We build service robots in small series and sell them through dealers to hotels. Dealers ask for a robot that greets guests in the lobby and leads them to the desk, lift or meeting room; it talks and shows, and carries nothing.

1. Volume: 2,000 a year.
2. It must pass the 600 mm gap between lobby barrier posts with 25 mm spare on each side, and turn round on the spot there. Height up to 1,500 mm, mass up to 36 kg.
3. It leads at 1 m/s, crosses sills of 10 mm and ramps of 1 in 12, and never drives off a stair.
4. Ten hours on one charge. It charges at our existing wall dock: two sprung blades on the centre line, 38 and 68 mm above the floor, 29.4 V and 12 A, pressing with up to 50 N.
5. An upright 10-inch screen that faces guests whose eyes are 1.2 to 1.8 m high, one metre away, and up to 80 degrees to either side with the base at rest.
6. A push of 50 N at the head, from any side, must not tip it over.
7. A red stop that takes a palm's blow of 150 N and stops every drive. Only staff restart it.
8. Dealers change the battery and reach the boards with hand tools, with the robot standing.
9. Indoor use, 5 to 35 °C, on stone and carpet.
10. Works cost: aim for €4,000, tooling spread over three years.
11. We are a sheet-metal and assembly shop without welders. We pay for moulds and hard dies only for what guests see, or for hidden pieces needed more than 5,000 times a year.

## Design

## A tall robot on a 550 mm footprint

The gap leaves 550 mm of width, and the screen has to stand near 1.2 m. That ratio decides most of the base. I make the body round, 545 mm across and 1,335 mm high, so that it turns inside its own width. The mass specification is 31 kg; I size the wheels for 320 N.

| Base | Result at the brief's limits |
|---|---|
| Two driven wheels and one caster | For stability the axle sits about 120 mm off centre; turning on the spot sweeps 2 × (275 + 120) = 790 mm. Out. |
| Omni wheels | A 20 mm roller can't climb a 10 mm sill sideways. Out. |
| Two driven wheels on the centre line, four casters | Turns in its own width. Chosen. |

## Wheels that keep their grip

With four rigid casters, a 1 in 12 ramp's foot leaves a dip of 160 × 168 / 328 / 12 ≈ 7 mm under the driven wheels. Fixed wheels would hang there, so each slides 10 mm up and down on two 12 mm posts. Two 1.5 N/mm springs, pressed in by 15.5 mm, give 46 N; with the wheel unit's own weight each tyre carries 80 N.

- Grip: 2 × 80 × 0.6 = 96 N.
- Ramp: 320 / 12 = 27 N, or 1.1 N m a wheel. The hub motors give 3 N m rated.
- 10 mm sill: the front casters carry about 86 N on 32.5 mm radius, and ask 90 N, or 3.7 N m a wheel. Peak is 8 N m, so grip is the limit, with 6 N spare.
- Stop from the drives' top speed of 1.2 m/s: 96 N on 32 kg is 3 m/s², so 0.24 m, or about 0.28 m with sensor delay.

Direct-drive hub motors need no gearbox or wheel bearings of ours, which serves the cost aim.

## Skids against a push

The casters' swing must stay inside the skid ring, so they stand at radius 205. What the springs give the tyres, the casters lose: they start to lift at about 15 N sideways. Seven acetal skids at radius 237, 11 mm above the floor, would then catch the robot, but alone they hold only 49 N sideways and 43 N in the worst direction, by my estimate: between two skids the stance is 237 × cos 27° = 211 mm. So a skid ring of four acetal arcs runs outside them, just as low, and lands at radius 263. It ends 25 degrees short of the back on each side, no further back than the rear skids, which guard that gap. The base plate's edge allows no larger radius.

- Ahead the robot leans 9 degrees, and its centre of mass, 232 mm up, moves 36 mm: 320 × (263 − 36) / 1,196 ≈ 61 N; I count on 58 N.
- Sideways it leans 5 degrees, which brings the centre of mass 21 mm nearer, and the near tyre pushes up with 91 N, 83 mm inside the ring: (320 × (263 − 21) − 91 × 83) / 1,196 ≈ 58 N.
- In the worst direction, just beside a caster, it leans 10 degrees: (320 × (263 − 43) − 51 × 116) / 1,196 ≈ 54 N; I count on 52 N.

The base plate is 4 mm steel because its weight belongs down there.

## Two masts inside a removable skin

| Column | Verdict |
|---|---|
| Covers carry the head | The rear one must come off with the robot standing. Out. |
| Welded tube frame | No welders. Out. |
| Folded sheet column | Walls off the boards behind from the cameras in front, and needs an opening for each lead. Out. |
| Two 20 × 40 aluminium profiles | Sawn and tapped; slot nuts take the brackets. Chosen. |

A 50 N forward push puts 25 × 1,012 = 25 N m into each mast's foot, about 10 MPa.

The skin is split into front, rear and two flanks. Half shells would have long walls lying along the draw at their seams. Here, at 320 mm height, the front and rear walls end 48 degrees from the draw; only above the flanks, from 830 mm up, do they meet. The rear panel hangs on six ball studs and opens the body alone.

## Seeing through one slot

A slot 22 mm high runs round the front and sides of the bell. The scanner stands 128 mm ahead of the axis, from where the slot's ends leave it 271 degrees. Two range sensors look 30 degrees down through the same slot and meet the floor 523 mm ahead, about 360 mm before the front casters' contact. That exceeds the 0.28 m stop. Six more sensors look straight down through the base plate; the rear four guard reversing, which is limited to 0.3 m/s.

## Turning and tilting the screen

From a screen centre at 1,189 mm, the guests' eyes lie 1 to 31 degrees up. I give the tilt −5 to +40 degrees and the pan 90 each way.

A servo on the pan axis would block the way for cables and call for a slip ring or a loose loop outside. A belt beside a hollow spindle leaves a 20 mm bore, where the cables simply twist.

| Axis | Needs | Has |
|---|---|---|
| Pan | 0.01 kg m² to 90 deg/s in 0.2 s: 0.08 N m, plus friction | 0.4 N m × 3 = 1.2 N m, used at 1 N m |
| Tilt | 1.1 kg, at most 41 mm behind the axis at +40 degrees: 0.44 N m | 1.5 N m rated, 2.5 N m peak |

The pan driver is limited to 1.4 N m, which is 73 N in the 6 mm belt. The spindle's two 30 × 42 bearings stand 56 mm apart; a 50 N push loads the upper one with about 225 N.

The same push at the head's top edge, 203 mm above the tilt axis, makes 10.2 N m. The servo yields, and rubber pads 23 mm from the axis meet the steel cheeks with about 440 N in all. Whether the pads bear that, and the gear being driven backward, has to be worked out before release.

## Pieces and processes

| Pieces | Material | Process | What it asks of the shape |
|---|---|---|---|
| Body and head covers | PC-ABS | Injection moulded, most painted | 2 to 3 mm walls, draft, laps at long seams |
| Skids, skid arcs, spring guides | Acetal | Injection moulded; 14,000, 8,000 and 8,000 a year | Even walls |
| Base plate, tray, strap, cheeks | Steel S235 | Laser-cut, some bent, zinc-plated | Threads cut in the sheet, or clinch nuts |
| Caster brackets | Steel S235 | Stamped; 8,000 a year | One strip width, plain bends |
| Deck, top plate, ribs, bridge, head carrier | Aluminium 5052 | Laser-cut, some bent | Inside bends equal to thickness |
| Masts | Aluminium 6063 | Sawn profile | Fixings in slots or ends, with a few shallow pin holes |
| Arms, spindle, pan housing | Aluminium 6061 | Milled or turned | Bearing seats in few set-ups |
| Tilt axle | Stainless 303 | Turned | Steps from one bar |
| Bottom cover, slot roof | ABS | Die-cut with a knife tool | Flat |

At 2,000 a year, hidden brackets don't earn hard tools; laser and press brake serve the cost aim. The ribs and catch angles, at 6,000 and 8,000 a year, could have dies, but with one or two bends each they stay on the press brake.

Bought: hub motors, casters, battery, wheel driver, computers, scanner, cameras, screen, gearmotor, servo, belt, pulleys, coupling and bearings.

## Power, leads and the stop

The pack holds 25.2 × 41 = 1,033 Wh. At a budget of 100 W it lasts 10.3 h, and 12 A refill it in about 3.5 h. Power runs up the right mast and data up the left, behind the scanner's field. Leads to the rim's sensors are clipped clear of tyres and casters.

The stop button opens a relay that holds itself, which cuts wheels, pan and tilt; the computers stay on. Releasing it starts nothing until staff confirm a reset.

## Building and opening it

Casters, battery strap and posts go on the base plate, then wheels and springs, then the deck with its masts. Boards, bridge and ribs follow, then the pan unit, built on its top plate. Front covers, neck and head come next; skid ring and skids go on from below. Battery and rear panel are last.

For service, a trim tool prises the rear panel off. With its stop removed, the battery slides back 98 mm, rises 46 mm and comes out over the rim.

## Against the brief

- **Volume, tooling, no welding:** met; every hidden mould or hard die makes 8,000 pieces or more a year. The scanner slot's moulded floor is seen through the slot.
- **Width, turning:** met, 545 mm, and about 548 mm swept with the main switch, which stands proud of the rim.
- **Height:** met, 1,335 mm of the 1,500 mm allowed, and about 1,337 mm while tilting.
- **Mass:** to be weighed against the 36 kg allowed. 31 kg is specified; my sum of estimates is 32.6 kg, or about 34 kg with two wheel brakes of some 0.7 kg each.
- **1 m/s:** met; the drives reach 1.2 m/s, and the cap that stairs ask for leaves 1 m/s.
- **10 mm sill:** to be tested. Skids and skid ring clear it by 1 mm, grip by 6 N, and the navigation computer keeps the speed to 0.3 m/s where its map marks a sill.
- **Ramp:** met; the skid ring clears its foot by about 2 mm, and so do ring and rear skids when it backs up.
- **Stairs:** sized to stop in time on the level, but not from 1.2 m/s down a ramp; to be tested. Where its map marks a ramp, the navigation computer keeps it to 1 m/s downhill, which stops it in 1 / (2 × (96 − 28) / 34) + 0.04 ≈ 0.29 m. On a ramp that the map lacks, 1.2 m/s would take about 0.41 m, more than the 0.36 m seen, so the base board must cap the speed at 1 m/s everywhere.
- **Ten hours:** to be tested; a new pack lasts 10.3 h at the budget of 100 W, and little is left for ageing: once just over 3% of its capacity is gone it misses, so the mean draw must come out lower or the pack must grow. The wheel brakes still to come draw current while it drives; 6 W of the budget are kept for them.
- **Dock:** contact heights (38 and 68 mm) and charging figures (29.4 V, 12 A through a 15 A fuse) met; the 50 N press is not yet held. It asks 2.1 N m a wheel, within the rated 3 N m, but standing, the drives hold only 12 N; the wheel brakes below must hold it while charging.
- **Screen angles:** met; the eyes ask 1 to 31 degrees up and 80 to each side, and the tilt reaches 40, the pan 90.
- **50 N push:** missed at the head's top edge, to be tested at its middle. There it holds, by the sums above, 58 N ahead and sideways, 56 N backward and 52 N at worst. At the head's top edge the worst direction holds only 52 × 1,196 / 1,335 ≈ 47 N. To hold 50 N there, the base plate needs (50 × 1,335 − 52 × 1,196) / 257 ≈ 18 N of ballast, or 1.8 kg; the front casters then ask about 99 N at a sill, more than the grip of 96 N, so the springs must press harder too, and mass, sill and push be worked out again. Standing, it also rolls away under a push from ahead or behind, since the drives hold only 12 N beyond the slope.
- **Stop:** cuts every drive and needs a staff reset, though how the screen tells staff from guests is still to be settled; the 150 N blow on the bought switch is to be tested. Stopped on a ramp, the robot can creep, as the wheels have no mechanical brake. Before release, both hub motors need spring-applied brakes that can be freed by hand; they cost money, and prevent the rolling away only until a push at the head lifts the tyres. Whether they fit is to be checked, as only 7.5 mm lie between wheel and arm. The model lacks the wheel brakes.
- **Service:** battery met. The boards are reached with hand tools, the base board with the bridge taken off. The microphone board sticks to its gasket: with the bezel off it is peeled away, and goes back on a new one. Infrared sensors, sonar and speakers are glued, which makes them slow to change.
- **5 to 35 °C:** the rear panel's growth is met, 0.9 mm in a 2 mm gap; electronics, and driving on carpet, to be tested.
- **€4,000:** not costed; quotes, and the tooling spread over 6,000 robots, have yet to be summed. Hub motors, sawn masts, laser-cut brackets and the missing slip ring serve it.

design.py (build123d, millimetres) builds the pieces and their assembly, and ends with product, the parts list, where each made piece names the folder of its shop programs. Its other words: bodies: what moves as one, the first standing still; joins: how the copies of a body hold; joints: a tree, each at 0 in the pose drawn; holds_by: the pair that keeps a setting, or hand, or load; stops: copies that meet at the end of a range; couples: gears, screws, belts and cables; rolls: how it runs on the floor; springs: their two ends; cables: drawn only; order: each copy with the way it comes from, and how far; show: about six seconds of the product at work; along: threaded on before the wire is fixed; yearly: how many are made in a year; spec: the ratings, loads, sizes and flows of such a product; drives: what moves each axis. Part 1 of 4:

FILE: design.py
"""Lobby greeting robot: two hub motors under a bell, a column, and a screen that pans and tilts.

The robot faces +y. A bearing (az) is an angle about z, from straight ahead toward +x.
Covers and frame plates are drawn about the robot's axis, at the height where they stand.
"""

import functools
import math
from contextlib import contextmanager
from itertools import accumulate

from build123d import *


def sin(degrees):
    return math.sin(math.radians(degrees))


def cos(degrees):
    return math.cos(math.radians(degrees))


def tan(degrees):
    return math.tan(math.radians(degrees))


def polar(r, az, z=0):
    return (r * sin(az), r * cos(az), z)


def pair(x, *rest):
    return [(x, *rest), (-x, *rest)]


def four(x, y, about=(0, 0)):
    return [(about[0] + i * x, about[1] + k * y) for i, k in ((1, 1), (-1, 1), (-1, -1), (1, -1))]


def ring_of(r, bearings, about=(0, 0)):
    return [(about[0] + r * sin(az), about[1] + r * cos(az)) for az in bearings]


# ---- Body covers
WALL, SEAM = 3, 0.6
LAP, CHEST_LAP, LAP_DEPTH, LAP_PLAY, TONGUE_Z = 6, 4, 1.7, 0.2, (846, 968)  # at each long seam one cover reaches under the next
RIM_R, RIM_TOP_R, RIM_IN_R, RIM_Z, FOOT_Z = 272.5, 266, 240, 28, 82
SHOULDER_R, SHOULDER_Z, CAP_EDGE, CAP_R, CAP_Z = 102, 976, 101.3, 80, 1020
BELL = [(264, FOOT_Z), (256, 102), (98, 372), (SHOULDER_R, SHOULDER_Z)]  # corners of the outline (radius, height)
BELL_BLENDS = (100, 500)
FLANK = [(39, 60), (43, 160), (46, 240), (48, 320), (47, 400), (41, 500), (35.5, 600), (30, 690), (25, 760), (21, 800), (13, 823), (0, 830)]  # half angle, height
CHEST = [(75, 990), (58, 920), (45, 867), (33, 836), (17, 823), (0, 820)]  # half angle, height
SLOT_Z, SLOT_H, SLOT_END = 218, 22, -50
SILL_R, SILL_RISE, SILL_SCREWS = 166, 0.4, ring_of(174, (10, -10))
OVAL_Z, OVAL_W, OVAL_H, PANE_T, LEDGE = 744, 96, 40, 1.5, 4
OVAL_FLAT = 0.4  # at the window's ends, so that its gate's stub stays clear of the panel
PORT_Z, PORT_D, PORT_BORE, PORT_Y, PORT_L, PORT_EDGE = 358, 38, 32, 127, 20, 0.4
BLANK_Z, BLANK_D, BLANK_PROUD = 322, 40, 0.8  # the round blank in the rear panel
GRIP_Z, GRIP, GRIP_PROUD = 240, (42, 18, 5), 3  # and the raised cover below it
CALL_Z, CALL_D, CALL_HOLE, CALL_Y, CALL_WALL = 872, 36, 30, 98.5, 2.5
RECESS_W, RECESS = 94, [(104, 941.5), (94, 940), (78, 920), (104, 897.5)]  # roof, window and floor (y, z); the view is clear to 61 degrees down
STOP_W, STOP_Y, STOP_R, STOP_TRAVEL, STOP_PROUD, STOP_SKIRT = 58, -53, 95, 3, 6, 7
DISC_R, DISC_Z, SEAT_Z = 45, 1022, 1010
CONTACT_W, CONTACT_H, CONTACT_D, CONTACT_Z = 36, 7, 8, (38, 68)
CONTACT_SCREW, CONTACT_THREAD, LUG_T = 11, (5, 6), 0.8  # two screws hold a contact, a third clamps its lead's lug on the brass
DOCK_W, DOCK_TOP, DOCK_SCREWS, DOCK_TOE = 128, 77, pair(45, -255), -240
SWITCH_AZ, SWITCH_Z, SWITCH_W, SWITCH_H, SWITCH_D = 160, 54, 28, 22, 19
FIELD_AZ, FIELD_W, FIELD_TOP, FIELD_PROUD = 158, 66, 73, 1.2  # the raised field round the main switch
IR_AZ, IR_Z, IR_D = (0, 49, -49, 98, -98), 62, 8
RING_R, RING_SPAN, RING_AZ = (258, 266), 77, (39, 116.5, -116.5, -39)  # the skid ring: four arcs, as low as the skids; leaning, the robot lands on it at 263
RING_SCREW_R, RING_SCREW_AZ, RING_EAR = 252, (-34, 0, 34), (10, 2)  # three ears inside each arc
LUG_R, LUG_X, LUG_DEPTH, FOOTED = 257, 125, 7.2, (0, 90, 270)  # screws from below into the feet of skirt and flanks
CUPS = ring_of(252, (12, 66, 114, 148, -12, -66, -114, -148))  # rim to base plate
EAR_Z, EAR_T, EAR_HOLE = (380, 790), 2.5, 5.5  # flanks to masts
HOOP_Z = (130, 290, 460, 610, 930)  # stiffening ribs inside the covers
SPRUES = {"front": (0, 585), "rear": (180, 500), "right": (90, 420), "left": (-90, 420), "skirt": (0, 160)}  # inside the covers: bearing, height
SPRUE_D, SPRUE_STUB = 6, 0.4
REAR_FOOT_GAP, PRY_NOTCH = 2, (24, 3)  # the rear panel hangs from its top catches, and grows toward the rim
PILOT, TAPPING_CLEAR = 2.3, 3.2  # for 2.9 thread-forming screws
FLANGED_D, CUP_MOUTH, CUP_WALL = 9.4, 14, 2  # the head of an M4 screw that clamps plastic, and its well
CUP_SLOT = (6, 4.8)  # the rim's slots point at its middle: they centre it, however much it shrinks
CORNER_R, ROOT_R = WALL / 2, 0.8  # inside the mouldings: where walls meet, and at the roots of ribs and bosses
CLEAR, PITCH = {3: 3.4, 4: 4.5, 6: 6.6}, {3: 0.5, 4: 0.7, 6: 1}

# ---- Neck and head
NECK_R, NECK_BEND, NECK_RISE, NECK_WALL, NECK_SEAM, BALL_R = 27, 36, 17.5, 2, 0.2, 37
COLLAR_ANGLE, COLLAR_SEAM = 50, (0.8, 0.5)  # the seam round the elbow: width, depth
TILT_Y, TILT_Z, TILT_RANGE = 57, 1132, (-5, 40)
HEAD_W, HEAD_H, HEAD_R, HEAD_Z, HEAD_EDGE, HEAD_WALL, HEAD_DRAFT = 186, 278, 36, 1196, 14, 2, 1.5
BACK_Y, FACE_Y, FACE_T, KNUCKLE_LIP, LIP_ROOT = 40, 83, 2, 6.5, 0.5
WINDOW_W, WINDOW_H, WINDOW_Z = 82, 52, 1260
GRILLE_Y, GRILLE_Z, GRILLE_W, GRILLE_L, GRILLE_V = 66, 1244, 21, 72, 13
LCD_W, LCD_H, LCD_T, LCD_Z = 143, 228, 5, 1189
GLASS_T, GLASS_RIM, GLASS_ROOM, TAPE_T = 1.1, 4.5, 1.1, 0.5  # the glass lies on foam tape
LENS_Z, LENSES = 1318, {"Wide camera": (52, 8), "Face camera": (0, 8), "Infrared lamp": (-29, 10), "Light sensor": (-46, 5)}  # x, diameter

# ---- Chassis
# The sprung tyres carry half the weight, and drive with 96 N at a friction of 0.6; the front casters ask 54 N at a 5 mm edge and 90 N at a 10 mm sill.
# A push at the head lifts casters from 21 N ahead and 15 N sideways. The robot then leans 4 to 12 degrees on to its skid ring, which holds 58 N ahead and sideways
# and 52 N at worst. Standing, the drives hold the floor's slope and only 12 N more, so that a push from ahead or behind rolls it away.
PLATE_Z, PLATE_T, PLATE_R, PLATE_EDGE = 32, 4, 266, 0.4
DECK_Z, DECK_T, DECK_R, DECK_W = 180, 4, 198, 308  # the wheels lift out past its flats
WHEEL_X, WHEEL_D, WHEEL_W, HUB_D, AXLE_D, AXLE_FLATS = 180, 165, 45, 130, 16, 13
ARM_X, ARM_W, ARM_H, ARM_L, ARM_TRAVEL = 135, 30, 30, 144, 10  # each wheel slides straight up and down, so that driving and braking don't change its load
GUIDE_Y, GUIDE_D, GUIDE_SPIGOT, GUIDE_SEAT = 48, 12, (8.96, 3.5), 9  # the spigots stand in reamed holes, and set the wheel's direction
BUSH, BUSH_FLANGE, BUSH_SCREW, BUSH_SINK = (21, 57), (42, 27, 6), 16, (7.5, 4.1)  # LMHC12LUU
AXLE_BED, AXLE_BED_W = 10, 16.04  # the axle's bed is cut in the arm with the bushes' bores, and aims the wheel within 0.1 degree
CAP_L, CAP_H, CAP_SCREW, CAP_GAP, CAP_RECESS = 52, 20, 17, 0.5, 17  # the cap only clamps
POST_D, POSTS, WASHER = 16, four(108, 88), (12, 6.4, 1.6)
SPRING_D, SPRING_WIRE, SPRING_COILS, SPRING_FREE, SPRING_SEAT = 21, 1.8, 10, 76, 2  # 1.5 N/mm; with the wheel's own weight, 80 N on each tyre
CASTER_R, CASTER_AZ, CASTER_D, CASTER_H, CASTER_TRAIL, CASTER_ROOM = 205, (30, -30, 137, -137), 65, 85, 18, 52.5  # they swing just inside the skid ring
HAT_T, HAT_W, HAT_LEG, HAT_FOOT, HAT_SCREWS = 3, 36, 54, 75.5, four(67.5, 10)
SKID_R, SKID_AZ, SKID_D, SKID_Z, SKID_WALL, SKID_WELL = 237, (0, 54, 108, 162, -162, -108, -54), 38, 11, 2, 12  # against tipping; they clear a 10 mm sill and the foot of a 5 degree ramp
BATTERY, BATTERY_PLUGS, FOAM_T = (142, 236, 76), {"power": (8, 54), "data": (-14, 54)}, 4
TRAY_T, TRAY_W, TRAY_WING, STRAP_Y, STRAP_W, STRAP_SCREWS = 2, 100, 96, 67, 90, four(87, 32)
PAD, PAD_T = (90, 24), FOAM_T + 1.5  # strap and stop squeeze their pads
KEEPER_LIP, KEEPER_TOE, KEEPER_WINDOW, KEEPER_SCREWS = 30, -175, (64, 24, 6), pair(22, -165)  # the battery's stop; its screws lie under the deck's slot
DRIVER, DRIVER_SCREWS, CLINCH_HOLE = (110, 90, 30), four(61, 30), 5.4
UNDER_R, UNDER_T, UNDER_SCREWS = 214, 2, [(0, 190), (0, -190), *four(170, 92)]
SPACER, EARTH, SOCKET = 8, (-108, -126), 6
CLIFF_R, CLIFF_AZ = 243, (8, 121, 153, -153, -121, -8)  # six sensors look straight down, outside the wheels and casters
LOOKOUT_AZ, LOOKOUT_KNEE, LOOKOUT_DIP, LOOKOUT_RISE = (25, -25), 123, 30, 14  # two more look out of the scanner's slot, at the floor 525 ahead and 245 to each side
LOOKOUT, LOOKOUT_HOLES, LOOKOUT_FOOT, LOOKOUT_SCREWS, LOOKOUT_NOTCH = (28, 14, 12), pair(9, 0), 20, pair(8, -13), (24, 144)  # the roof's notch: width, and where it starts
LEAD_CLIP, DECK_CLIPS, HAT_CLIP, PLATE_CLIP = (12, 9), [(92, 115), (112, -8), (125, -108)], 38, (236, -66)  # they keep the rim's leads off tyres, springs and casters
LIDAR_Y, LIDAR_D = 128, 56  # far enough ahead that the slot's ends lie behind its field
LIDAR_SCREWS = four(22, 22, (0, LIDAR_Y))
FLOOR_R, FLOOR_T, ROOF_R, ROOF_T = 183, 2.5, 166, 2
BAFFLE = [(-158, -50), (-32, 76), (32, 76), (158, -50)]  # the slot's back wall leaves the scanner 270 degrees
FLOOR_CUPS, ROOF_SCREWS = [*pair(70, 135), *pair(138, 10)], [*pair(40, 58), *pair(128, -30)]
DECK_PORTS, DECK_PORT, DECK_SLOT_Y, DECK_SLOT = four(100, 45), (26, 44, 8), -165, (72, 20, 8)  # cable ways: width, length, corner

# ---- Mast
MAST_X, MAST_W, MAST_D, MAST_CORE = 60, 20, 40, 10
ALU_T = 2.5
RIB_Z, RIB_R, RIB_FACE, RIB_BOSS_X, RIB_DROP, RIB_RISE, RIB_CAMERA = (420, 729, 852), 92, 72, 24, 15, 16, pair(12, 59)
BRIDGE_W, BRIDGE_TOP, BRIDGE_FOOT, BRIDGE_NUT_Z, BRIDGE_SCREWS = 144, 388, -50, (215, 372), pair(40, -39)
BRIDGE_WINDOW, BRIDGE_WINDOW_Z = (80, 40, 8), 222
NAV, NAV_Z, NAV_SCREWS = (96, 110, 34), 305, four(36, 45)
TOP_Z, TOP_T, TOP_R, TOP_FRONT, TOP_CAMERA = 936, 4, 94, 42, pair(41, 31)
TOP_PORT, GROMMET_D, MAST_CLIP, CLIP_Z = (72, -38), 13, (36, 13), (520, 660, 765)
CAMERA, CAMERA_HOLES = (80, 25, 25), pair(22, 7)
DOWEL, DOWEL_X, DOWEL_DEPTH, DOWEL_CLEAR = (2.5, 8), 7.6, 3.5, 2.7  # spring pins in each mast's front face, for the ribs

# ---- The rear panel's catches: ball studs in slotted rubber grommets
STUD_BALL, STUD_NECK, STUD_REACH, STUD_COLLAR, STUD_SHANK = 6, 4.6, 6.6, (7, 2), 9
CATCH_FLOAT, CATCH_HOLE, CATCH_LIP = 2.5, 9, 1.5
CATCH_W, CATCH_RISE, CATCH_FOOT, CATCH_SCREW = 30, 17, 17, (9, 11.5)
LOW_CATCH, HIGH_CATCH = (62, -164), (33, -64)  # on the deck and under the top plate: x, and y of the face toward the panel
BAR_Z, BAR_Y, BAR_H, BAR_LEG, BAR_CATCH_X = 560, -68, 24, 46, 28  # across the masts

# ---- Pan drive
PAN_BEARING = (30, 42, 7)  # 6806
HOUSING_D, HOUSING_WAIST, HOUSING_LIP, HOUSING_MOUTH = 66, 50, 4, 39
HOUSING_SCREWS, CAP_SCREWS = ring_of(28, (45, 135, 225, 315)), ring_of(29, (0, 120, 240))
SPINDLE_BORE, SPINDLE_END, SPINDLE_TOP, SPINDLE_HEAD, SPINDLE_FLAT, FLANGE_D, FLANGE_Z = 20, 909, 1060, 40, 14, 50, 1016
MAGNET_D, MAGNET_H, SPINDLE_THREAD, NUT_Z, NUT_H, DOG_T, DOG_R, DOG_W = 26, 5, 12, 915, 7, 3, 41, 8
MAGNET_RING_D, MAGNET_RING_H = 45, 6  # it lies against the spindle's shoulder, and the angle sensor just outside its rim
BELT_PITCH, BELT_W, TEETH, MOTOR_R, MOTOR_AZ = 2, 6, (60, 20), 58.6, 135  # belt 200-2GT-6
MOTOR_AT = ring_of(MOTOR_R, [MOTOR_AZ])[0]
MOTOR_SCREWS, STOP_AT = ring_of(14, (0, 90, 180, 270), MOTOR_AT), (0, -68)
PAN_STOPS, STOP_POST_D, STOP_POST_NECK, STOP_POST_FOOT = ring_of(37, (73, -73)), 10, 6, 8  # the dog meets them at 93 degrees
DISC_SCREWS = pair(21, 0)

# ---- Tilt drive and the inside of the head
CHEEK_X, CHEEK_T, CHEEK_W, CHEEK_SCREW_Z, CHEEK_PEG_Z = 16, 3, 26, (1032, 1052), 1076
BARREL_D, BARREL_SCREW, AXLE_SEAT, AXLE_END, JOURNAL_FLAT = 24, 8.5, 10, 36.5, 3.3
TILT_BEARING, BLOCK_X, BLOCK_T, BLOCK_R, BLOCK_SCREW = (8, 16, 5), 22, 7, 13.5, 9.5  # 688
COUPLING_X, COUPLING_D, COUPLING_HUB, COUPLING_TONGUE = 29.5, 20, 7, (5, 3)  # Oldham: hub, disc and hub, all as long
SERVO_X, SERVO, SERVO_SCREWS = 51, (31, 28, 46), four(5.5, 15, (60.5, TILT_Z + 12))
TILT_PAD, TILT_PAD_Z, TILT_OVERRUN = (8, 1.5), 23, 0.5  # pads on the carrier meet lobes of both cheeks, just past each end of the range
CARRIER_Y, CARRIER_T, CARRIER_W, CARRIER_Z = 71, 3, 148, (1078, 1300)
HEAD_SCREWS = [(x, z) for x in (64, -64) for z in (1088, 1176, 1292)]
BEZEL_STUDS, BEZEL_STUD, BEZEL_LIFT = four(64, 81, (0, 1189)), (6, 4, 2.1), 6.5  # shoulder screws: head, shoulder and its length
LOCK_Y, LOCK_ANGLE = 77.5, 20  # two screws in the lower corners lock the bezel
BRAIN, BRAIN_Z, BRAIN_SCREWS, BRAIN_ROW_X, BRAIN_INLET_X = (108, 58), 1211, four(49, 24, (0, 1211)), 43, 8
MODULE, HEAT_PAD = (60, 42, 7), (56, 38, 3)  # the computer's heat goes through a soft pad into the carrier
REAR_CAMERA_Z, REAR_LENS_Z, FISHEYE_Y, ANTENNA_Z = 1254, 1275, 60, (1078, 1304)
MIC_PORT, FISHEYE_PORT, MIC_CELL, GASKET_T = 1.5, 8.1, (5, 6), 2
MICS = [*pair(32, 0), *four(18, 6.5)]  # about the middle of their board

# ---- Circuit boards: middle, size, screws
BOARD_T = 1.6
POWER_BOARD = ((0, -104), (188, 88), [*four(81, 38), (12, 34), (5, -37.5)])
BASE_BOARD = ((0, 22), (84, 64), four(37, 27))
NECK_SPACERS = pair(22, -48)
NECK_BOARD = ((0, 0), (84, 77), [*PAN_STOPS, *NECK_SPACERS])
MIC_BOARD = ((0, 65.5), (80, 25), [])
NECK_BOARD_Y, NECK_SPACER, ENCODER_R = -14.5, 30, MAGNET_RING_D / 2 + 1.5
POWER_PLUGS = {"battery": (41, -29), "dock": (62, -29), "wheels": (-62, -29), "enable": (-85, -28), "switch": (22, -12), "stop": (71, 6), "earth": (-70, -39.5),
               "computer": (-18, 38), "scanner": (-29, 38), "neck": (0, 37), "base": (52, 38)}
BASE_PLUGS = {"power": (20.5, -27), "neck": (-11, -27), "computer": (-24, -27), "sonar": (37, -16.5), "wheels": (-37, -16.5), "battery": (-27, 4),
              **{f"infrared {az}": (x, 27) for az, x in zip(sorted(IR_AZ), (-24, -12, 0, 12, 24))},
              **{f"cliff {az}": (9.5 * (k - 2.5), 20.5) for k, az in enumerate(sorted(CLIFF_AZ))},
              **{f"lookout {az}": (x, 14) for az, x in zip(sorted(LOOKOUT_AZ), (-20, -10))}}
NECK_PLUGS = {"power": (35, -7), "motor": (35, -22), "encoder": (35, -35), "head": (-5, -46), "servo": (9, -46), "bus": (-36, -8), "call": (20, 19)}  # on the underside
MIC_PLUG = (26, -8)  # on the underside

# ---- Worked out
PLATE_TOP, DECK_TOP, TOP_TOP = PLATE_Z + PLATE_T, DECK_Z + DECK_T, TOP_Z + TOP_T
FLOOR_Z, ROOF_Z, AXLE_Z, ARM_TOP = SLOT_Z - WALL, SLOT_Z + SLOT_H + 3, WHEEL_D / 2, (WHEEL_D - AXLE_FLATS) / 2 + AXLE_BED
CLIFFS, SKIDS = ring_of(CLIFF_R, CLIFF_AZ), ring_of(SKID_R, SKID_AZ)
LUG_Y, LUG_AZ = math.sqrt(LUG_R**2 - LUG_X**2), math.degrees(math.asin(LUG_X / LUG_R))
MAST_CORES, SPRING_POSTS = four(MAST_X, MAST_CORE), [(side * ARM_X, y) for side in (1, -1) for y in (GUIDE_Y, -GUIDE_Y)]
BUSH_TOP, TRAY_SCREWS = ARM_TOP + (BUSH_FLANGE[2] + BUSH[1]) / 2, [(x, STRAP_Y + y) for x, y in STRAP_SCREWS]
SPRING_L, ARM_PAD_H = DECK_Z - BUSH_TOP - SPRING_SEAT, ARM_TOP - ARM_H - ARM_TRAVEL - PLATE_TOP
STRAP_Z = PLATE_TOP + TRAY_T + BATTERY[2] + FOAM_T
HOUSING_H = SEAT_Z - WALL - TOP_TOP
UPPER_BEARING_Z = TOP_TOP + HOUSING_H - HOUSING_LIP - PAN_BEARING[2]
PULLEY_Z = NUT_Z + NUT_H + DOG_T
ELBOW_Y = NECK_BEND * (1 - sin(NECK_RISE))
ELBOW_END = (ELBOW_Y, TILT_Z - (TILT_Y - ELBOW_Y) * tan(NECK_RISE))
ELBOW_Z = ELBOW_END[1] - NECK_BEND * cos(NECK_RISE)
COVER_SCREW = (TILT_Y - 23 * cos(80), TILT_Z - 23 * sin(80))
HEAD_TOP = HEAD_Z + HEAD_H / 2
CATCHES = [*pair(*LOW_CATCH, DECK_TOP + CATCH_RISE), *pair(BAR_CATCH_X, BAR_Y, BAR_Z), *pair(*HIGH_CATCH, TOP_Z - CATCH_RISE)]
STUDS = [(x, y - CATCH_LIP - STUD_COLLAR[1], z - CATCH_FLOAT * (z > BAR_Z)) for x, y, z in CATCHES]

UP = (Align.CENTER, Align.CENTER, Align.MIN)
DOWN = (Align.CENTER, Align.CENTER, Align.MAX)


def front(y, x=0, z=0):
    """A plane at y that looks forward; its sketch has x to the left and y up."""
    return Plane((x, y, z), x_dir=(-1, 0, 0), z_dir=(0, 1, 0))


def rear(y, x=0, z=0):
    """A plane at y that looks back; its sketch has x to the right and y up."""
    return Plane((x, y, z), x_dir=(1, 0, 0), z_dir=(0, -1, 0))


def radial(r, az, z):
    """A plane that looks outward at a bearing; its sketch has y up."""
    return Plane(polar(r, az, z), x_dir=(-cos(az), sin(az), 0), z_dir=polar(1, az))


def facing(point, way):
    """A place whose +z looks this way."""
    return Plane(point, z_dir=way).location


def drill(places, d, depth, mode=Mode.SUBTRACT):
    """Flat-bottomed holes, down from each place."""
    with Locations(*places):
        Cylinder(d / 2, depth, align=DOWN, mode=mode)


def tapped(places, d, thread, drilled):
    """Blind tapped holes, down from each place, with the tap drill's point."""
    core = (d - PITCH[d]) / 2
    with Locations(*places):
        add(turned([(0, 0), (d / 2, 0), (d / 2, -thread), (core, -thread), (core, -drilled), (0, -drilled - core * tan(31))]), mode=Mode.SUBTRACT)


def pin(places, d, length, draft=0.5, mode=Mode.ADD):
    """Drafted round bosses, up from each place; d is the size there."""
    with Locations(*places):
        Cone(d / 2, d / 2 + length * tan(draft), length, align=UP, mode=mode)


def turned(profile):
    """A solid of revolution from a list of (radius, height); a third number rounds that corner."""
    with BuildPart() as body:
        with BuildSketch(Plane.XZ) as section:
            Polygon(*(corner[:2] for corner in profile), align=None)
            for r, z, blend in (corner for corner in profile if len(corner) == 3):
                fillet(section.vertices().sort_by_distance((r, z, 0))[0], blend)
        revolve(axis=Axis.Z)
    return body.part


def rings(part, z, radii):
    """The level, round edges of a piece at this height whose radius lies in this range."""
    return [e for e in part.edges().filter_by(GeomType.CIRCLE) if abs(e.arc_center.Z - z) < 0.01 and abs(e.normal().Z) > 0.99 and radii[0] < e.radius < radii[1]]


def level(part, y):
    """A piece's faces at this y, the largest last."""
    return part.faces().filter_by(Plane.XZ).filter_by_position(Axis.Y, y - 0.01, y + 0.01).sort_by(SortBy.AREA)


def roots(face):
    """The edges of all that stands on a face."""
    return [edge for wire in face.inner_wires() for edge in wire.edges()]


def strip(path, t, radius):
    """The section of a strip, t thick, bent along a middle line; radius is the inside one."""
    points = [Vector(p) for p in path]
    ways = [(b - a).normalized() for a, b in zip(points, points[1:])]
    left, right, blends = [], [], []
    for point, before, after in zip(points, [ways[0], *ways], [*ways, ways[-1]]):
        mitre = Vector(-before.Y - after.Y, before.X + after.X) * (t / 2 / (1 + before.dot(after)))
        left.append(point + mitre)
        right.append(point - mitre)
        if turn := before.cross(after).Z:
            blends += [(left[-1], radius + t * (turn < 0)), (right[-1], radius + t * (turn > 0))]
    with BuildSketch() as section:
        Polygon(*right, *left[::-1], align=None)
        for corner, r in blends:
            fillet(section.vertices().sort_by_distance(corner)[0], r)
    return section.sketch


# ---------------------------------------------------------------- The skin


def bell_radius(z):
    """Radius of the bell's straight stretches at a height."""
    (r0, z0), (r1, z1) = next((a, b) for a, b in zip(BELL, BELL[1:]) if z <= b[1] or b is BELL[-1])
    return r0 + (r1 - r0) * (z - z0) / (z1 - z0)


@functools.cache
def bell_section(inset):
    """Half the section of bell and column, so far inside the skin; it runs past both ends."""
    outline = [(bell_radius(55), 55), *BELL[1:-1], (bell_radius(1000), 1000)]
    with BuildSketch() as section:
        Polygon((-20, 55), *outline, (-20, 1000), align=None)
        for (_, z), blend in zip(BELL[1:], BELL_BLENDS):
            fillet([v for v in section.vertices() if abs(v.Y - z) < 0.01], blend)
        if inset:
            offset(amount=-inset, kind=Kind.INTERSECTION)
        split(bisect_by=Plane.YZ)
    return section.sketch


def skin_radius(z, inset=0):
    return max(v.X for v in bell_section(inset).face().intersect(Edge.make_line((0, z), (300, z))).vertices())


@functools.cache
def bell(inset=0):
    with BuildPart() as body:
        revolve(Plane.XZ * bell_section(inset), Axis.Z)
    return body.part


def seam_line(rows, more):
    """A seam, moved out by so much, as a curve of (tangent of the half angle, height), and its rows' places on it."""
    runs = [math.hypot(100 * math.radians(b[0] - a[0]), b[1] - a[1]) for a, b in zip(rows, rows[1:])]
    grown = []
    for (angle, z), (a0, z0), (a1, z1) in zip(rows, [rows[0], *rows], [*rows[1:], (-rows[-2][0], rows[-2][1])]):
        along = Vector(bell_radius(z) * math.radians(a1 - a0), z1 - z0).normalized()
        way = more if rows[-1][1] > rows[0][1] else -more
        grown.append((angle + math.degrees(way * along.Y / bell_radius(z)), z - way * along.X))
    return [(tan(angle), z) for angle, z in grown + [(-angle, z) for angle, z in grown[-2::-1]]], [0, *accumulate(runs + runs[::-1])]


def fan(rows, more, plane_at, near, far):
    """The wedge, seen from the axis, that cuts a cover out of the skin: its seams stand square to the wall."""
    places, knots = seam_line(rows, more)
    outlines = []
    for reach in (near, far):
        points = [plane_at(reach).from_local_coords((reach * slope, z)) for slope, z in places]
        seam = Edge.make_spline(points, parameters=knots)
        ends = [0, *(seam.param_at_point(point) for point in points[1:-1]), 1]
        outlines.append(Wire([*(seam.trim(a, b) for a, b in zip(ends, ends[1:])), Edge.make_line(points[-1], points[0])]))
    return Solid.make_loft(outlines, ruled=True)


@functools.cache
def flank_prism(more, side=-1):
    """A flank's outline, drawn along x, the way that it leaves its mould."""
    places, knots = seam_line(FLANK, more)
    seam = Edge.make_spline([(100 * slope, z) for slope, z in places], parameters=knots)
    shares = [0.5 * sin(90 * k / 30) for k in range(31)]
    half = [(skin_radius(spot.Y) * math.sin(math.atan(spot.X / 100)), spot.Y) for spot in (seam @ share for share in shares)]
    points = [Vector(0, y, z) for y, z in half + [(-y, z) for y, z in half[-2::-1]]]
    edge = Edge.make_spline(points)
    ends = [0, *(edge.param_at_point(point) for point in points[5:-1:5]), 1]
    outline = Wire([*(edge.trim(a, b) for a, b in zip(ends, ends[1:])), Edge.make_line(points[-1], points[0])])
    return Solid.extrude(Face(outline), (side * 330, 0, 0))


@functools.cache
def flank_wedge(more, side=-1):
    return fan(FLANK, more, lambda r: radial(r, 90 * side, 0), 30, 330)


@functools.cache
def chest_wedge(more):
    return fan(CHEST, more, front, 12, 160)


def slab(z0, z1, y0=-400, y1=400):
    return Solid.make_box(800, y1 - y0, z1 - z0, Plane((-400, y0, z0)))


def skin(z0, z1):
    """The wall of bell and column between two heights."""
    add(bell())
    add(bell(WALL), mode=Mode.SUBTRACT)
    add(slab(z0, z1), mode=Mode.INTERSECT)


def between_flanks(way):
    """Keeps what lies ahead of (1) or behind (-1) the flanks, less the room of their laps."""
    add(slab(0, 1100, *sorted((way * SEAM / 2, way * 400))), mode=Mode.INTERSECT)
    for side in (1, -1):
        add(flank_wedge(LAP + 1, side) & bell(LAP_DEPTH - LAP_PLAY), mode=Mode.SUBTRACT)
        add(flank_prism(0, side), mode=Mode.SUBTRACT)
        add(flank_wedge(SEAM / 2, side), mode=Mode.SUBTRACT)


def tongues(more=0):
    """Above the flanks the front panel reaches under the rear one; with more, their room."""
    low, high = TONGUE_Z
    with BuildPart() as both:
        for side in (1, -1):
            sections = [[(side * (skin_radius(z) - inset), y, z) for inset, y in ((LAP_DEPTH - more, 2), (LAP_DEPTH + 0.25 - more, -LAP - 4 * more),
                                                                                 (WALL + 9 * more, -LAP - 4 * more), (WALL + 0.15 + 9 * more, 2))]
                        for z in (low - 20 * more, high + 50 * more)]
            loft([Face(Wire.make_polygon(corners)) for corners in sections], ruled=True)
    return both.part.solids()


def hoop(z, az, spread):
    """A drafted rib round the inside of a cover."""
    with BuildPart() as rib:
        r = skin_radius(z)
        with BuildSketch(Plane((0, 0, z), x_dir=polar(1, az + spread), z_dir=polar(1, az + spread + 90))):
            Polygon((r - 11, -0.6), (r + 4, -1), (r + 4, 1), (r - 11, 0.6), align=None)
        revolve(axis=Axis.Z, revolution_arc=2 * spread)
        add(bell(WALL / 2), mode=Mode.INTERSECT)
    return rib.part


def lug_places(az):
    return [Vector(x, LUG_Y, FOOT_Z).rotate(Axis.Z, -az) for x in (LUG_X, -LUG_X)]


def feet(az):
    """Two lugs at the foot of the cover that faces this bearing, for screws from below."""
    with BuildPart() as lugs:
        with BuildSketch(radial(LUG_Y - 3.2, az, FOOT_Z + 4.2)):
            with Locations(*pair(LUG_X, 0)):
                Rectangle(5.6, 8.4)
        extrude(amount=16, taper=-1)
        add(bell(WALL / 2), mode=Mode.INTERSECT)
        add(slab(FOOT_Z, 100), mode=Mode.INTERSECT)
    add(lugs.part)
    with Locations(*lug_places(az)):
        Cylinder(PILOT / 2, LUG_DEPTH, align=UP, mode=Mode.SUBTRACT)


def bosses(places):
    """Bosses from each place out to a cover's wall, cored for thread-forming screws."""
    with BuildPart() as posts:
        pin(places, 6.2, 40)
        add(bell(WALL / 2), mode=Mode.INTERSECT)
        with BuildPart(mode=Mode.SUBTRACT):
            pin(places, PILOT + 0.2, 20, -0.55)
            add(bell(WALL + 0.5), mode=Mode.INTERSECT)
    add(posts.part)


def rib_bosses(heights):
    bosses([front(RIB_FACE, x, z - RIB_DROP) for z in heights for x in (RIB_BOSS_X, -RIB_BOSS_X)])


def sprue_root(cover):
    """Where a cover's sprue meets its inside; the plane looks inward."""
    az, z = SPRUES[cover]
    return radial(-skin_radius(z, WALL), az + 180, z)


def sprue_stub(cover):
    """What a drill's point leaves of the sprue."""
    r = SPRUE_D / 2
    add(sprue_root(cover) * turned([(0, -WALL), (r, -WALL), (r, SPRUE_STUB + r * tan(31)), (0, SPRUE_STUB)]) & bell(WALL / 2))


def rear_details():
    """The round blank, and the raised cover, which is hollow behind."""
    with BuildPart() as blank:
        pin([front(-170, 0, BLANK_Z)], BLANK_D - 1, 70, 0.6)
        add(bell(-BLANK_PROUD), mode=Mode.INTERSECT)
        add(bell(WALL / 2), mode=Mode.SUBTRACT)
    add(blank.part)
    for wall, mode in ((0, Mode.ADD), (2.5, Mode.SUBTRACT)):
        with BuildPart() as cover:
            with BuildSketch(rear(-160, 0, GRIP_Z)):
                RectangleRounded(*(size - 2 * wall for size in GRIP[:2]), GRIP[2] - wall)
            extrude(amount=40, taper=1)
            add(bell(wall - GRIP_PROUD), mode=Mode.INTERSECT)
            if not wall:
                add(bell(WALL / 2), mode=Mode.SUBTRACT)
        add(cover.part, mode=mode)


def make_rear_panel():
    with BuildPart() as panel:
        skin(FOOT_Z + REAR_FOOT_GAP, SHOULDER_Z - SEAM / 2)
        between_flanks(-1)
        add(tongues(LAP_PLAY), mode=Mode.SUBTRACT)
        add([hoop(z, 180, 36) for z in HOOP_Z])
        sprue_stub("rear")
        rear_details()
        bosses([rear(y, x, z) for x, y, z in STUDS])
        with BuildSketch(rear(-200, 0, FOOT_Z + REAR_FOOT_GAP)):  # for a trim tool
            RectangleRounded(*PRY_NOTCH, 1)
        extrude(amount=80, mode=Mode.SUBTRACT)
    return panel.part


def oval_recess():
    """The seat of the oval window, and the opening in it."""
    with BuildPart() as recess:
        with BuildSketch(front(70, 0, OVAL_Z)):
            Ellipse(OVAL_W / 2 + 0.2, OVAL_H / 2 + 0.2)
        extrude(amount=40)
        add(bell(PANE_T), mode=Mode.SUBTRACT)
        with BuildSketch(front(70, 0, OVAL_Z)):
            Ellipse(OVAL_W / 2 - LEDGE, OVAL_H / 2 - LEDGE)
        extrude(amount=40)
    return recess.part


def make_front_panel():
    with BuildPart() as panel:
        skin(SLOT_Z + SLOT_H, SHOULDER_Z - SEAM / 2)
        between_flanks(1)
        add(tongues())
        add([chest_wedge(SEAM / 2) - bell(LAP_DEPTH), chest_wedge(-CHEST_LAP)], mode=Mode.SUBTRACT)
        add([hoop(z, 0, 36) for z in HOOP_Z[1:4]])
        rib_bosses(RIB_Z[:2])
        sprue_stub("front")
        add(oval_recess(), mode=Mode.SUBTRACT)
        drill([front(140, 0, PORT_Z)], PORT_D + 0.1, 40)
    return panel.part


def skirt_moulding():
    with BuildPart() as skirt:
        skin(FOOT_Z, SLOT_Z)
        edge = bell_radius(SLOT_Z)
        add(turned([(SILL_R, FLOOR_Z + SILL_RISE), (edge, FLOOR_Z), (edge, SLOT_Z), (SILL_R, SLOT_Z + SILL_RISE)]))  # the slot's sill
        fillet(skirt.edges().filter_by(GeomType.CIRCLE).sort_by_distance((0, skin_radius(FLOOR_Z, WALL), FLOOR_Z))[0], CORNER_R)
        between_flanks(1)
        add(hoop(HOOP_Z[0], 0, 36))
        fillet(skirt.edges().sort_by_distance((0, skin_radius(HOOP_Z[0], WALL), HOOP_Z[0]))[:2], ROOT_R)
        feet(0)
        sprue_stub("skirt")
    return skirt.part


def make_skirt():
    with BuildPart() as skirt:
        add(skirt_moulding())
        drill([(x, y, SLOT_Z + 1) for x, y in SILL_SCREWS], TAPPING_CLEAR, WALL + 1)
    return skirt.part


def slot_cutter():
    with BuildPart() as cutter:
        with BuildSketch(Plane.YZ):
            with Locations((SLOT_END + 150, SLOT_Z + SLOT_H / 2)):
                SlotOverall(300, SLOT_H)
        extrude(amount=300, both=True)
    return cutter.part


@functools.cache
def flank_moulding():
    """The left one."""
    with BuildPart() as flank:
        skin(FOOT_Z, SHOULDER_Z)
        add(flank_wedge(LAP), mode=Mode.INTERSECT)
        with BuildPart(mode=Mode.SUBTRACT):
            add(flank_wedge(LAP + 3))
            add([bell(LAP_DEPTH), flank_prism(-SEAM / 2)], mode=Mode.SUBTRACT)
        add(slot_cutter(), mode=Mode.SUBTRACT)
        add([hoop(z, -90, 28) for z in HOOP_Z[:4]])
        feet(-90)
        sprue_stub("left")
        with BuildPart(mode=Mode.PRIVATE) as ears:  # on the mast's front face
            for z in EAR_Z:
                with BuildSketch(radial(MAST_X - 9, -90, z)):
                    with Locations((-MAST_D / 2 - EAR_T / 2, 0)):
                        Rectangle(EAR_T - 0.2, 18)
                extrude(amount=70, taper=-0.55)
            add(bell(WALL / 2), mode=Mode.INTERSECT)
        add(ears.part)
    return flank.part


@functools.cache
def make_left_flank():
    with BuildPart() as flank:
        add(flank_moulding())
        drill([front(MAST_D / 2 + EAR_T + 1, -MAST_X, z) for z in EAR_Z], EAR_HOLE, EAR_T + 2)
    return flank.part


def make_right_flank():
    with BuildPart() as flank:
        add(mirror(make_left_flank(), Plane.YZ, mode=Mode.PRIVATE))
    return flank.part


def recess_body(grow=0):
    """The chest's pocket for the camera that watches the floor."""
    with BuildPart() as pocket:
        with BuildSketch(Plane.YZ) as side:
            Polygon(*RECESS, align=None)
            if grow:
                offset(amount=grow, kind=Kind.INTERSECTION)
        extrude(amount=60, both=True)
        with BuildSketch(front(60, 0, 920)):
            RectangleRounded(RECESS_W - 2 + 2 * grow, 46 + 2 * grow, 12 + grow)
        extrude(amount=50, taper=-2, mode=Mode.INTERSECT)
    return pocket.part


EYE_PITCH = math.degrees(math.atan2(RECESS[1][0] - RECESS[2][0], RECESS[1][1] - RECESS[2][1]))
EYE = Plane((0, (RECESS[1][0] + RECESS[2][0]) / 2, (RECESS[1][1] + RECESS[2][1]) / 2), x_dir=(-1, 0, 0), z_dir=(0, cos(EYE_PITCH), -sin(EYE_PITCH)))


def chest_openings():
    with BuildPart() as openings:
        with BuildSketch(front(60, 0, EYE.origin.Z + 0.5)):
            RectangleRounded(72, 12, 4)
        extrude(amount=36, taper=-1)
        with Locations(front(CALL_Y, 0, CALL_Z)):
            Cylinder(CALL_D / 2 + 0.3, 5, align=UP)
            Cylinder(CALL_HOLE / 2 + 0.1, 6, align=DOWN)
    return openings.part


def make_chest_insert():
    with BuildPart() as chest:
        add(bell())
        with BuildPart(mode=Mode.SUBTRACT):
            add(bell(WALL))
            add(recess_body(2), mode=Mode.SUBTRACT)
            pin([front(CALL_Y - CALL_WALL, 0, CALL_Z)], CALL_D + 4, 6, 2, Mode.SUBTRACT)
        add(slab(800, SHOULDER_Z - SEAM / 2), mode=Mode.INTERSECT)
        add(chest_wedge(-SEAM / 2), mode=Mode.INTERSECT)
        add(bell(LAP_DEPTH - LAP_PLAY) - chest_wedge(-CHEST_LAP - 0.8), mode=Mode.SUBTRACT)
        rib_bosses(RIB_Z[2:])
        add([recess_body(), *chest_openings().solids()], mode=Mode.SUBTRACT)
    return chest.part


def make_oval_window():
    with BuildPart() as window:
        with BuildSketch(front(70, 0, OVAL_Z)):
            Ellipse(OVAL_W / 2, OVAL_H / 2)
            Rectangle(OVAL_W - 2 * OVAL_FLAT, OVAL_H + 2, mode=Mode.INTERSECT)
        extrude(amount=40)
        add(bell(), mode=Mode.INTERSECT)
        add(bell(PANE_T), mode=Mode.SUBTRACT)
    return window.part


def make_chest_window():
    with BuildPart() as window:
        with BuildSketch():
            RectangleRounded(RECESS_W - 10, 21, 6)
        extrude(amount=PANE_T)
    return window.part


def make_port_bezel():
    with BuildPart() as bezel:
        outer, inner = PORT_D / 2, PORT_BORE / 2
        with BuildSketch(Plane.XZ):
            Polygon((inner + PORT_EDGE, 0), (inner, -PORT_EDGE), (inner, 2 - PORT_L), (inner - 2, 2 - PORT_L), (inner - 2, -PORT_L), (outer, -PORT_L), (outer, -1), (outer - 1, 0), align=None)
        revolve(axis=Axis.Z)
    return bezel.part


def rim_radius(z):
    return RIM_R + (RIM_TOP_R - RIM_R) * (z - RIM_Z) / (FOOT_Z - RIM_Z)


RIM_LEAN = math.degrees(math.atan2(RIM_R - RIM_TOP_R, FOOT_Z - RIM_Z))


def on_rim(az, z):
    """A plane that touches the rim's outside."""
    return Plane(polar(rim_radius(z), az, z), x_dir=(-cos(az), sin(az), 0), z_dir=polar(cos(RIM_LEAN), az, sin(RIM_LEAN)))


def rim_body(inset=0):
    return turned([(0, RIM_Z - 5), (rim_radius(RIM_Z - 5) - inset, RIM_Z - 5), (rim_radius(FOOT_Z - inset) - inset, FOOT_Z - inset), (0, FOOT_Z - inset)])


def dock_outline(more):
    """The notch in the rim's back, along y."""
    with BuildPart() as notch:
        with BuildSketch(rear(-235)):
            half = DOCK_W / 2 + more
            Polygon((-half - 1, RIM_Z - 6), (half + 1, RIM_Z - 6), (half, DOCK_TOP + more), (-half, DOCK_TOP + more), align=None)
        extrude(amount=50)
    return notch.part


def cups(places, top, bottom, t):
    """Drafted wells that take a screw's head down to the part below; their floors, and the wall that they hang from, are t thick."""
    taper, inner, outer = (top - bottom) * tan(0.7), CUP_MOUTH / 2, CUP_MOUTH / 2 + CUP_WALL
    with Locations(*places):
        add(turned([(0, bottom), (outer - taper, bottom, CUP_WALL), (outer, top - t, ROOT_R), (outer + 1, top - t), (outer + 1, top - t / 2), (0, top - t / 2)]))
        add(turned([(0, bottom + t), (inner - taper, bottom + t, CUP_WALL / 2), (inner, top), (0, top)]), mode=Mode.SUBTRACT)


def switch_field():
    """It stands out from the rim's lower edge up, and is hollow behind."""
    for wall, mode in ((0, Mode.ADD), (WALL, Mode.SUBTRACT)):
        half, top = FIELD_W / 2 - wall, FIELD_TOP - wall
        with BuildPart() as field:
            with BuildSketch(radial(RIM_IN_R, FIELD_AZ, 0)) as outline:
                Polygon((-half, RIM_Z - 5), (half, RIM_Z - 5), (half - 1, top), (1 - half, top), align=None)
                fillet(outline.vertices().group_by(Axis.Y)[-1], 4 - wall)
            extrude(amount=40)
            add(rim_body(wall - FIELD_PROUD), mode=Mode.INTERSECT)
            if not wall:
                add(rim_body(WALL / 2), mode=Mode.SUBTRACT)
        add(field.part, mode=mode)


SWITCH_FACE = on_rim(SWITCH_AZ, SWITCH_Z).offset(FIELD_PROUD * cos(RIM_LEAN))


def rim_moulding():
    with BuildPart() as rim:
        add(rim_body())
        fillet(rim.edges().filter_by(GeomType.CIRCLE).sort_by(Axis.Z)[-1], 1.5)
        switch_field()
        add([rim_body(WALL), slab(0, RIM_Z)], mode=Mode.SUBTRACT)
        fillet(rings(rim, FOOT_Z - WALL, (RIM_IN_R, RIM_R)), CORNER_R)
        drill([(0, 0, FOOT_Z)], 2 * RIM_IN_R, WALL)
        add(dock_outline(SEAM / 2), mode=Mode.SUBTRACT)
        cups(CUPS, FOOT_Z, PLATE_TOP, WALL)
        with BuildSketch(Plane.XY.offset(PLATE_TOP)):
            with Locations(*[Pos(x, y) * Rot(0, 0, math.degrees(math.atan2(y, x))) for x, y in CUPS]):
                SlotOverall(*CUP_SLOT)
        extrude(amount=WALL, mode=Mode.SUBTRACT)
        drill([place for az in FOOTED for place in lug_places(az)], TAPPING_CLEAR, WALL)
    return rim.part


def make_rim():
    with BuildPart() as rim:
        add(rim_moulding())
        drill([on_rim(az, IR_Z).offset(1) for az in IR_AZ], IR_D, WALL + 2)
        drill([SWITCH_FACE.offset(1)], SWITCH_D, WALL + 2)
    return rim.part


def contact_face(z):
    """The face of a charging contact, which stands just proud of the rim."""
    return rear(-rim_radius(z) - 0.6, 0, z)


def contact_pockets():
    with BuildPart() as pockets:
        for z in CONTACT_Z:
            floor = contact_face(z).offset(-CONTACT_D)
            with BuildSketch(floor):
                RectangleRounded(CONTACT_W + 0.3, CONTACT_H + 0.3, 0.3)
            extrude(amount=CONTACT_D + 2, taper=-0.6)
            drill([floor.location * Pos(x, 0, 0) for x in (CONTACT_SCREW, -CONTACT_SCREW)], CLEAR[3], 2, Mode.ADD)
            with BuildSketch(floor):  # window for the lug
                RectangleRounded(15, CONTACT_H - 0.6, 1)
            extrude(amount=-2)
    return pockets.part


def dock_feet():
    """Two feet on the base plate, each with two gussets up the block's wall"""
    with BuildPart() as both:
        with BuildSketch(rear(DOCK_TOE, 0, PLATE_TOP + WALL / 2)):
            with Locations(*[(x, 0) for x, _ in DOCK_SCREWS]):
                Rectangle(16, WALL - 0.35)
        extrude(amount=30, taper=-0.55)
        with BuildSketch(rear(DOCK_TOE, 0, PLATE_TOP + 18)):
            with Locations(*[(x + dx, 0) for x, _ in DOCK_SCREWS for dx in (6.5, -6.5)]):
                Rectangle(1.5, 34)
        extrude(amount=30, taper=-0.55)
        with BuildSketch(Plane.YZ):
            Polygon((DOCK_TOE + 1, PLATE_TOP + 2), (DOCK_TOE + 1, DOCK_TOP), (DOCK_TOE - 29, DOCK_TOP), align=None)
        extrude(amount=DOCK_W, both=True, mode=Mode.SUBTRACT)
    return both.part


def make_dock_block():
    with BuildPart() as block:
        add(rim_body())
        with BuildPart(mode=Mode.SUBTRACT):
            add(rim_body(WALL))
            for z in CONTACT_Z:
                with BuildSketch(contact_face(z).offset(-CONTACT_D - 2)):
                    RectangleRounded(CONTACT_W + 4, CONTACT_H + 4, 2)
                extrude(amount=CONTACT_D + 2, taper=-1, mode=Mode.SUBTRACT)
            add(dock_feet().solids(), mode=Mode.SUBTRACT)
        with BuildSketch(Plane.XY.offset(PLATE_TOP)):
            with Locations(*DOCK_SCREWS):
                half = CLEAR[4] / 2
                Circle(half)
                Polygon((half, 0), (half + 0.3, 20), (-half - 0.3, 20), (-half, 0), align=None)
        extrude(amount=WALL, mode=Mode.SUBTRACT)
        add(dock_outline(-SEAM / 2), mode=Mode.INTERSECT)
        add([slab(0, RIM_Z), *contact_pockets().solids()], mode=Mode.SUBTRACT)
    return block.part


def make_charging_contact():
    with BuildPart() as contact:
        Box(CONTACT_W, CONTACT_H, CONTACT_D, align=DOWN)
        tapped([facing((x, 0, -CONTACT_D), (0, 0, -1)) for x in (CONTACT_SCREW, 0, -CONTACT_SCREW)], 3, *CONTACT_THREAD)
    return contact.part


def arc_sweep(section, span):
    """A (radius, height) sketch swept about z, evenly to both sides of +y."""
    start = Plane((0, 0, 0), x_dir=polar(1, span / 2), z_dir=polar(1, span / 2 + 90))
    return Solid.revolve((start * section).face(), span, Axis.Z)


def ring_channel(inset=0):
    inner, outer = RING_R[0] + inset, RING_R[1] - inset
    with BuildSketch() as section:
        Polygon((inner + 0.3, SKID_Z + inset), (outer - 0.3, SKID_Z + inset), (outer, PLATE_Z + inset), (inner, PLATE_Z + inset), align=None)
        fillet(section.vertices().group_by(Axis.Y)[0], 3 - inset)
    return arc_sweep(section.sketch, RING_SPAN + 4)


def ring_ends(inset=0):
    """The drafted ends of one arc."""
    with BuildPart() as sector:
        with BuildSketch(Plane.XY.offset(SKID_Z - 1)) as outline:
            Polygon((0, 0), *ring_of(400, (RING_SPAN / 2, -RING_SPAN / 2)), align=None)
            offset(amount=-inset - 0.3, kind=Kind.INTERSECTION)
        extrude(amount=PLATE_Z - SKID_Z + 5, dir=(0, 0, 1), taper=-1)
    return sector.part


def make_skid_arc():
    """A quarter of the skid ring; both its walls stand under the base plate."""
    wide, thick = RING_EAR
    with BuildPart() as arc:
        add(ring_channel() & ring_ends())
        with BuildSketch(Plane.XY.offset(PLATE_Z)):
            with Locations(*[Rot(0, 0, -az) * Pos(0, RING_SCREW_R) for az in RING_SCREW_AZ]):
                Circle(wide / 2)
                Rectangle(wide, RING_R[0] + 1 - RING_SCREW_R, align=(Align.CENTER, Align.MIN))
        extrude(amount=thick, dir=(0, 0, -1), taper=1)
        add(ring_channel(2) & ring_ends(2), mode=Mode.SUBTRACT)
        drill([(x, y, PLATE_Z) for x, y in ring_of(RING_SCREW_R, RING_SCREW_AZ)], CLEAR[3], thick)
    return arc.part


def caster_places():
    return [Rot(0, 0, -az) * Pos(0, CASTER_R) for az in CASTER_AZ]


def make_bottom_cover():
    with BuildPart() as cover:
        with BuildSketch() as outline:
            Circle(UNDER_R)
            holes(caster_places(), 2 * CASTER_ROOM)
            with Locations(*pair(WHEEL_X + 20, 0)):
                RectangleRounded(WHEEL_W + 49, 148, 6, mode=Mode.SUBTRACT)
            fillet([v for v in outline.vertices() if math.hypot(v.X, v.Y) > UNDER_R - 0.1 and abs(v.Y) > 1], 5)
            with Locations(*UNDER_SCREWS):
                Circle(CLEAR[3] / 2, mode=Mode.SUBTRACT)
            with Locations(*TRAY_SCREWS):  # the battery strap's screws pass
                Circle(5, mode=Mode.SUBTRACT)
        extrude(amount=UNDER_T)
    return cover.part


def make_skid():
    """The rear ones catch the robot when a push from ahead rocks it off its casters; elsewhere the skid ring lands first. Its top lies on z = 0"""
    high, outer, well = PLATE_Z - SKID_Z, SKID_D / 2, SKID_WELL / 2
    inner, floor, draft = well + SKID_WALL, SKID_WALL - high, high * tan(0.7)
    with BuildPart() as skid:
        add(turned([(0, 0), (0, -WALL), (well - draft, -WALL, ROOT_R), (well, -high, SKID_WALL / 2), (outer - draft, -high, 1.5 * SKID_WALL), (outer, 0)]))
        add(turned([(inner - draft, 0), (inner, floor, SKID_WALL / 2), (outer - draft - SKID_WALL, floor, SKID_WALL / 2), (outer - SKID_WALL, 0)]), mode=Mode.SUBTRACT)
        drill([(0, 0, 0)], CLEAR[4], WALL)
    return skid.part


def slot_outline(radius):
    """The part of a disc that lies ahead of the baffle, with a margin behind it and room for the scanner."""
    (x, y), (x1, y1) = BAFFLE[3], BAFFLE[2]
    with BuildSketch() as outline:
        Circle(radius)
        Polygon((x1 - 2, y1 - 12), (2 - x1, y1 - 12), (2 - x, y - 12), (-200, y - 12), (-200, -200), (200, -200), (200, y - 12), (x - 2, y - 12), align=None, mode=Mode.SUBTRACT)
        with Locations(*ROOF_SCREWS):
            Circle(7)
        with Locations((0, LIDAR_Y)):
            Circle(LIDAR_D / 2 + 1, mode=Mode.SUBTRACT)
    return outline.sketch


def make_slot_floor():
    with BuildPart() as floor:
        extrude(Pos(0, 0, FLOOR_Z) * slot_outline(FLOOR_R), amount=-FLOOR_T)
        loft([Pos(0, 0, FLOOR_Z) * strip(BAFFLE, 2.2, 6), Pos(0, 0, ROOF_Z) * strip(BAFFLE, 1.6, 6.3)], ruled=True)
        pin([(x, y, FLOOR_Z) for x, y in ROOF_SCREWS], 6.4, ROOF_Z - FLOOR_Z, -0.6)
        top = floor.faces().filter_by(Plane.XY).sort_by(SortBy.AREA).filter_by_position(Axis.Z, FLOOR_Z - 0.1, FLOOR_Z + 0.1)[0]
        fillet(roots(top), ROOT_R)
        pin([facing((x, y, ROOF_Z), (0, 0, -1)) for x, y in ROOF_SCREWS], PILOT + 0.1, 10, -0.6, Mode.SUBTRACT)
        pin([(x, y, FLOOR_Z - FLOOR_T) for x, y in ROOF_SCREWS], 3.4, 18, -0.8, Mode.SUBTRACT)
        pin([facing((x, y, FLOOR_Z + SILL_RISE / 2), (0, 0, -1)) for x, y in SILL_SCREWS], 6.2, 8, -0.6)
        fillet(rings(floor, FLOOR_Z - FLOOR_T, (2, 4)), ROOT_R)
        drill([(x, y, FLOOR_Z + 1) for x, y in SILL_SCREWS], PILOT, 10)
        cups(FLOOR_CUPS, FLOOR_Z, DECK_TOP, FLOOR_T)
        drill([(x, y, DECK_TOP + FLOOR_T) for x, y in FLOOR_CUPS], CLEAR[4], FLOOR_T)
    return floor.part


def lookout_places():
    return [Rot(0, 0, -az) * Pos(0, LOOKOUT_KNEE, ROOF_Z + ROOF_T) for az in LOOKOUT_AZ]


def lookout_screws():
    return [tuple((place * Pos(*screw)).position)[:2] for place in lookout_places() for screw in LOOKOUT_SCREWS]


def make_slot_roof():
    wide, start = LOOKOUT_NOTCH
    with BuildPart() as roof:
        with BuildSketch():
            add(slot_outline(ROOF_R))
            holes(ROOF_SCREWS, TAPPING_CLEAR)
            holes(lookout_screws(), CLEAR[3])
            with Locations(*[Rot(0, 0, -az) * Pos(0, start) for az in LOOKOUT_AZ]):  # for the lookouts' beams
                RectangleRounded(wide, ROOF_R, 3, align=(Align.CENTER, Align.MIN), mode=Mode.SUBTRACT)
        extrude(amount=ROOF_T)
    return roof.part


LOOKOUT_SEAT = Plane((0, LOOKOUT_RISE * sin(LOOKOUT_DIP), ALU_T / 2 + LOOKOUT_RISE * cos(LOOKOUT_DIP)), x_dir=(-1, 0, 0),
                     z_dir=(0, cos(LOOKOUT_DIP), -sin(LOOKOUT_DIP))).offset(ALU_T / 2)


def make_lookout_bracket():
    """Its foot lies on z = 0, and its upright leans toward +y"""
    half, tall = ALU_T / 2, LOOKOUT_RISE + LOOKOUT[1] / 2
    with BuildPart() as bracket:
        with BuildSketch(Plane.YZ):
            add(strip([(-LOOKOUT_FOOT, half), (0, half), (tall * sin(LOOKOUT_DIP), half + tall * cos(LOOKOUT_DIP))], ALU_T, ALU_T))
        extrude(amount=LOOKOUT[0] / 2, both=True)
        drill([(x, y, ALU_T) for x, y in LOOKOUT_SCREWS], 3, ALU_T)
        drill([LOOKOUT_SEAT.location * Pos(x, y) for x, y in LOOKOUT_HOLES], CLEAR[3], ALU_T)
    return bracket.part


def cap_cone(inset=0, lift=0):
    """The cap's outer shape, solid."""
    slope = (SHOULDER_R - CAP_R) / (CAP_Z - SHOULDER_Z)
    r = lambda z: SHOULDER_R - slope * (z - SHOULDER_Z) - inset * math.hypot(1, slope)
    with BuildPart() as cone:
        add(turned([(0, 950 + lift), (r(950), 950 + lift), (r(CAP_Z - inset), CAP_Z - inset + lift), (0, CAP_Z - inset + lift)]))
        fillet(cone.edges().filter_by(GeomType.CIRCLE).sort_by(Axis.Z)[-1], 3.5 - inset)
    return cone.part


def stop_prism(more, taper):
    """The stop button's plan, drafted along z."""
    with BuildPart() as prism:
        with BuildSketch(Plane.XY.offset(980)) as plan:
            Circle(STOP_R + more)
            with Locations((0, STOP_Y + more - 40)):
                Rectangle(STOP_W + 2 * more, 80, mode=Mode.INTERSECT)
            fillet(plan.vertices(), 5 + more)
        extrude(amount=50, taper=taper)
    return prism.part


def make_cap():
    seat = SEAT_Z - WALL
    lip = SHOULDER_R - WALL - 0.4
    with BuildPart() as cap:
        add(cap_cone())
        with BuildPart(mode=Mode.SUBTRACT):
            add(cap_cone(WALL))
            pin([(0, 0, seat)], 2 * (DISC_R + 3.6), 12, 1, Mode.SUBTRACT)
        with Locations((0, 0, SHOULDER_Z + SEAM / 2)):
            Cylinder(CAP_EDGE, 60, align=UP, mode=Mode.INTERSECT)
        add(turned([(lip - 1.5, 970), (lip - 0.1, 970), (lip + 0.1, 978), (lip - 2, 982)]))  # it backs the panels' upper edges
        pin([(0, 0, SEAT_Z)], 2 * (DISC_R + 0.8), 12, 1, Mode.SUBTRACT)
        well = (DISC_R, DISC_R + 5)
        fillet(rings(cap, SEAT_Z, well) + rings(cap, CAP_Z - WALL, well), CORNER_R)
        fillet(rings(cap, seat, well), CORNER_R + 2.5)
        fillet(rings(cap, SHOULDER_Z + SEAM / 2, (lip - 1, lip + 1)), ROOT_R)
        drill([(0, 0, SEAT_Z)], FLANGE_D + 1, WALL)
        drill([(x, y, SEAT_Z) for x, y in CAP_SCREWS], CLEAR[3], WALL)
        add(stop_prism(0.6, -0.6), mode=Mode.SUBTRACT)
        lowest = [edge for edge in cap.edges(Select.NEW) if edge.center().Y < -STOP_R]
        fillet(max(lowest, key=lambda edge: edge.center().Z), 0.4)  # round the button's opening, which would end in a feather edge
    return cap.part


PLUNGER_Z, PLUNGER_TIP, PLUNGER_GRIP, STOP_FOOT = 994, 8, 8, 987
SOCKET_BORE, SOCKET_DEPTH = PLUNGER_TIP - 0.1, PLUNGER_GRIP + 1
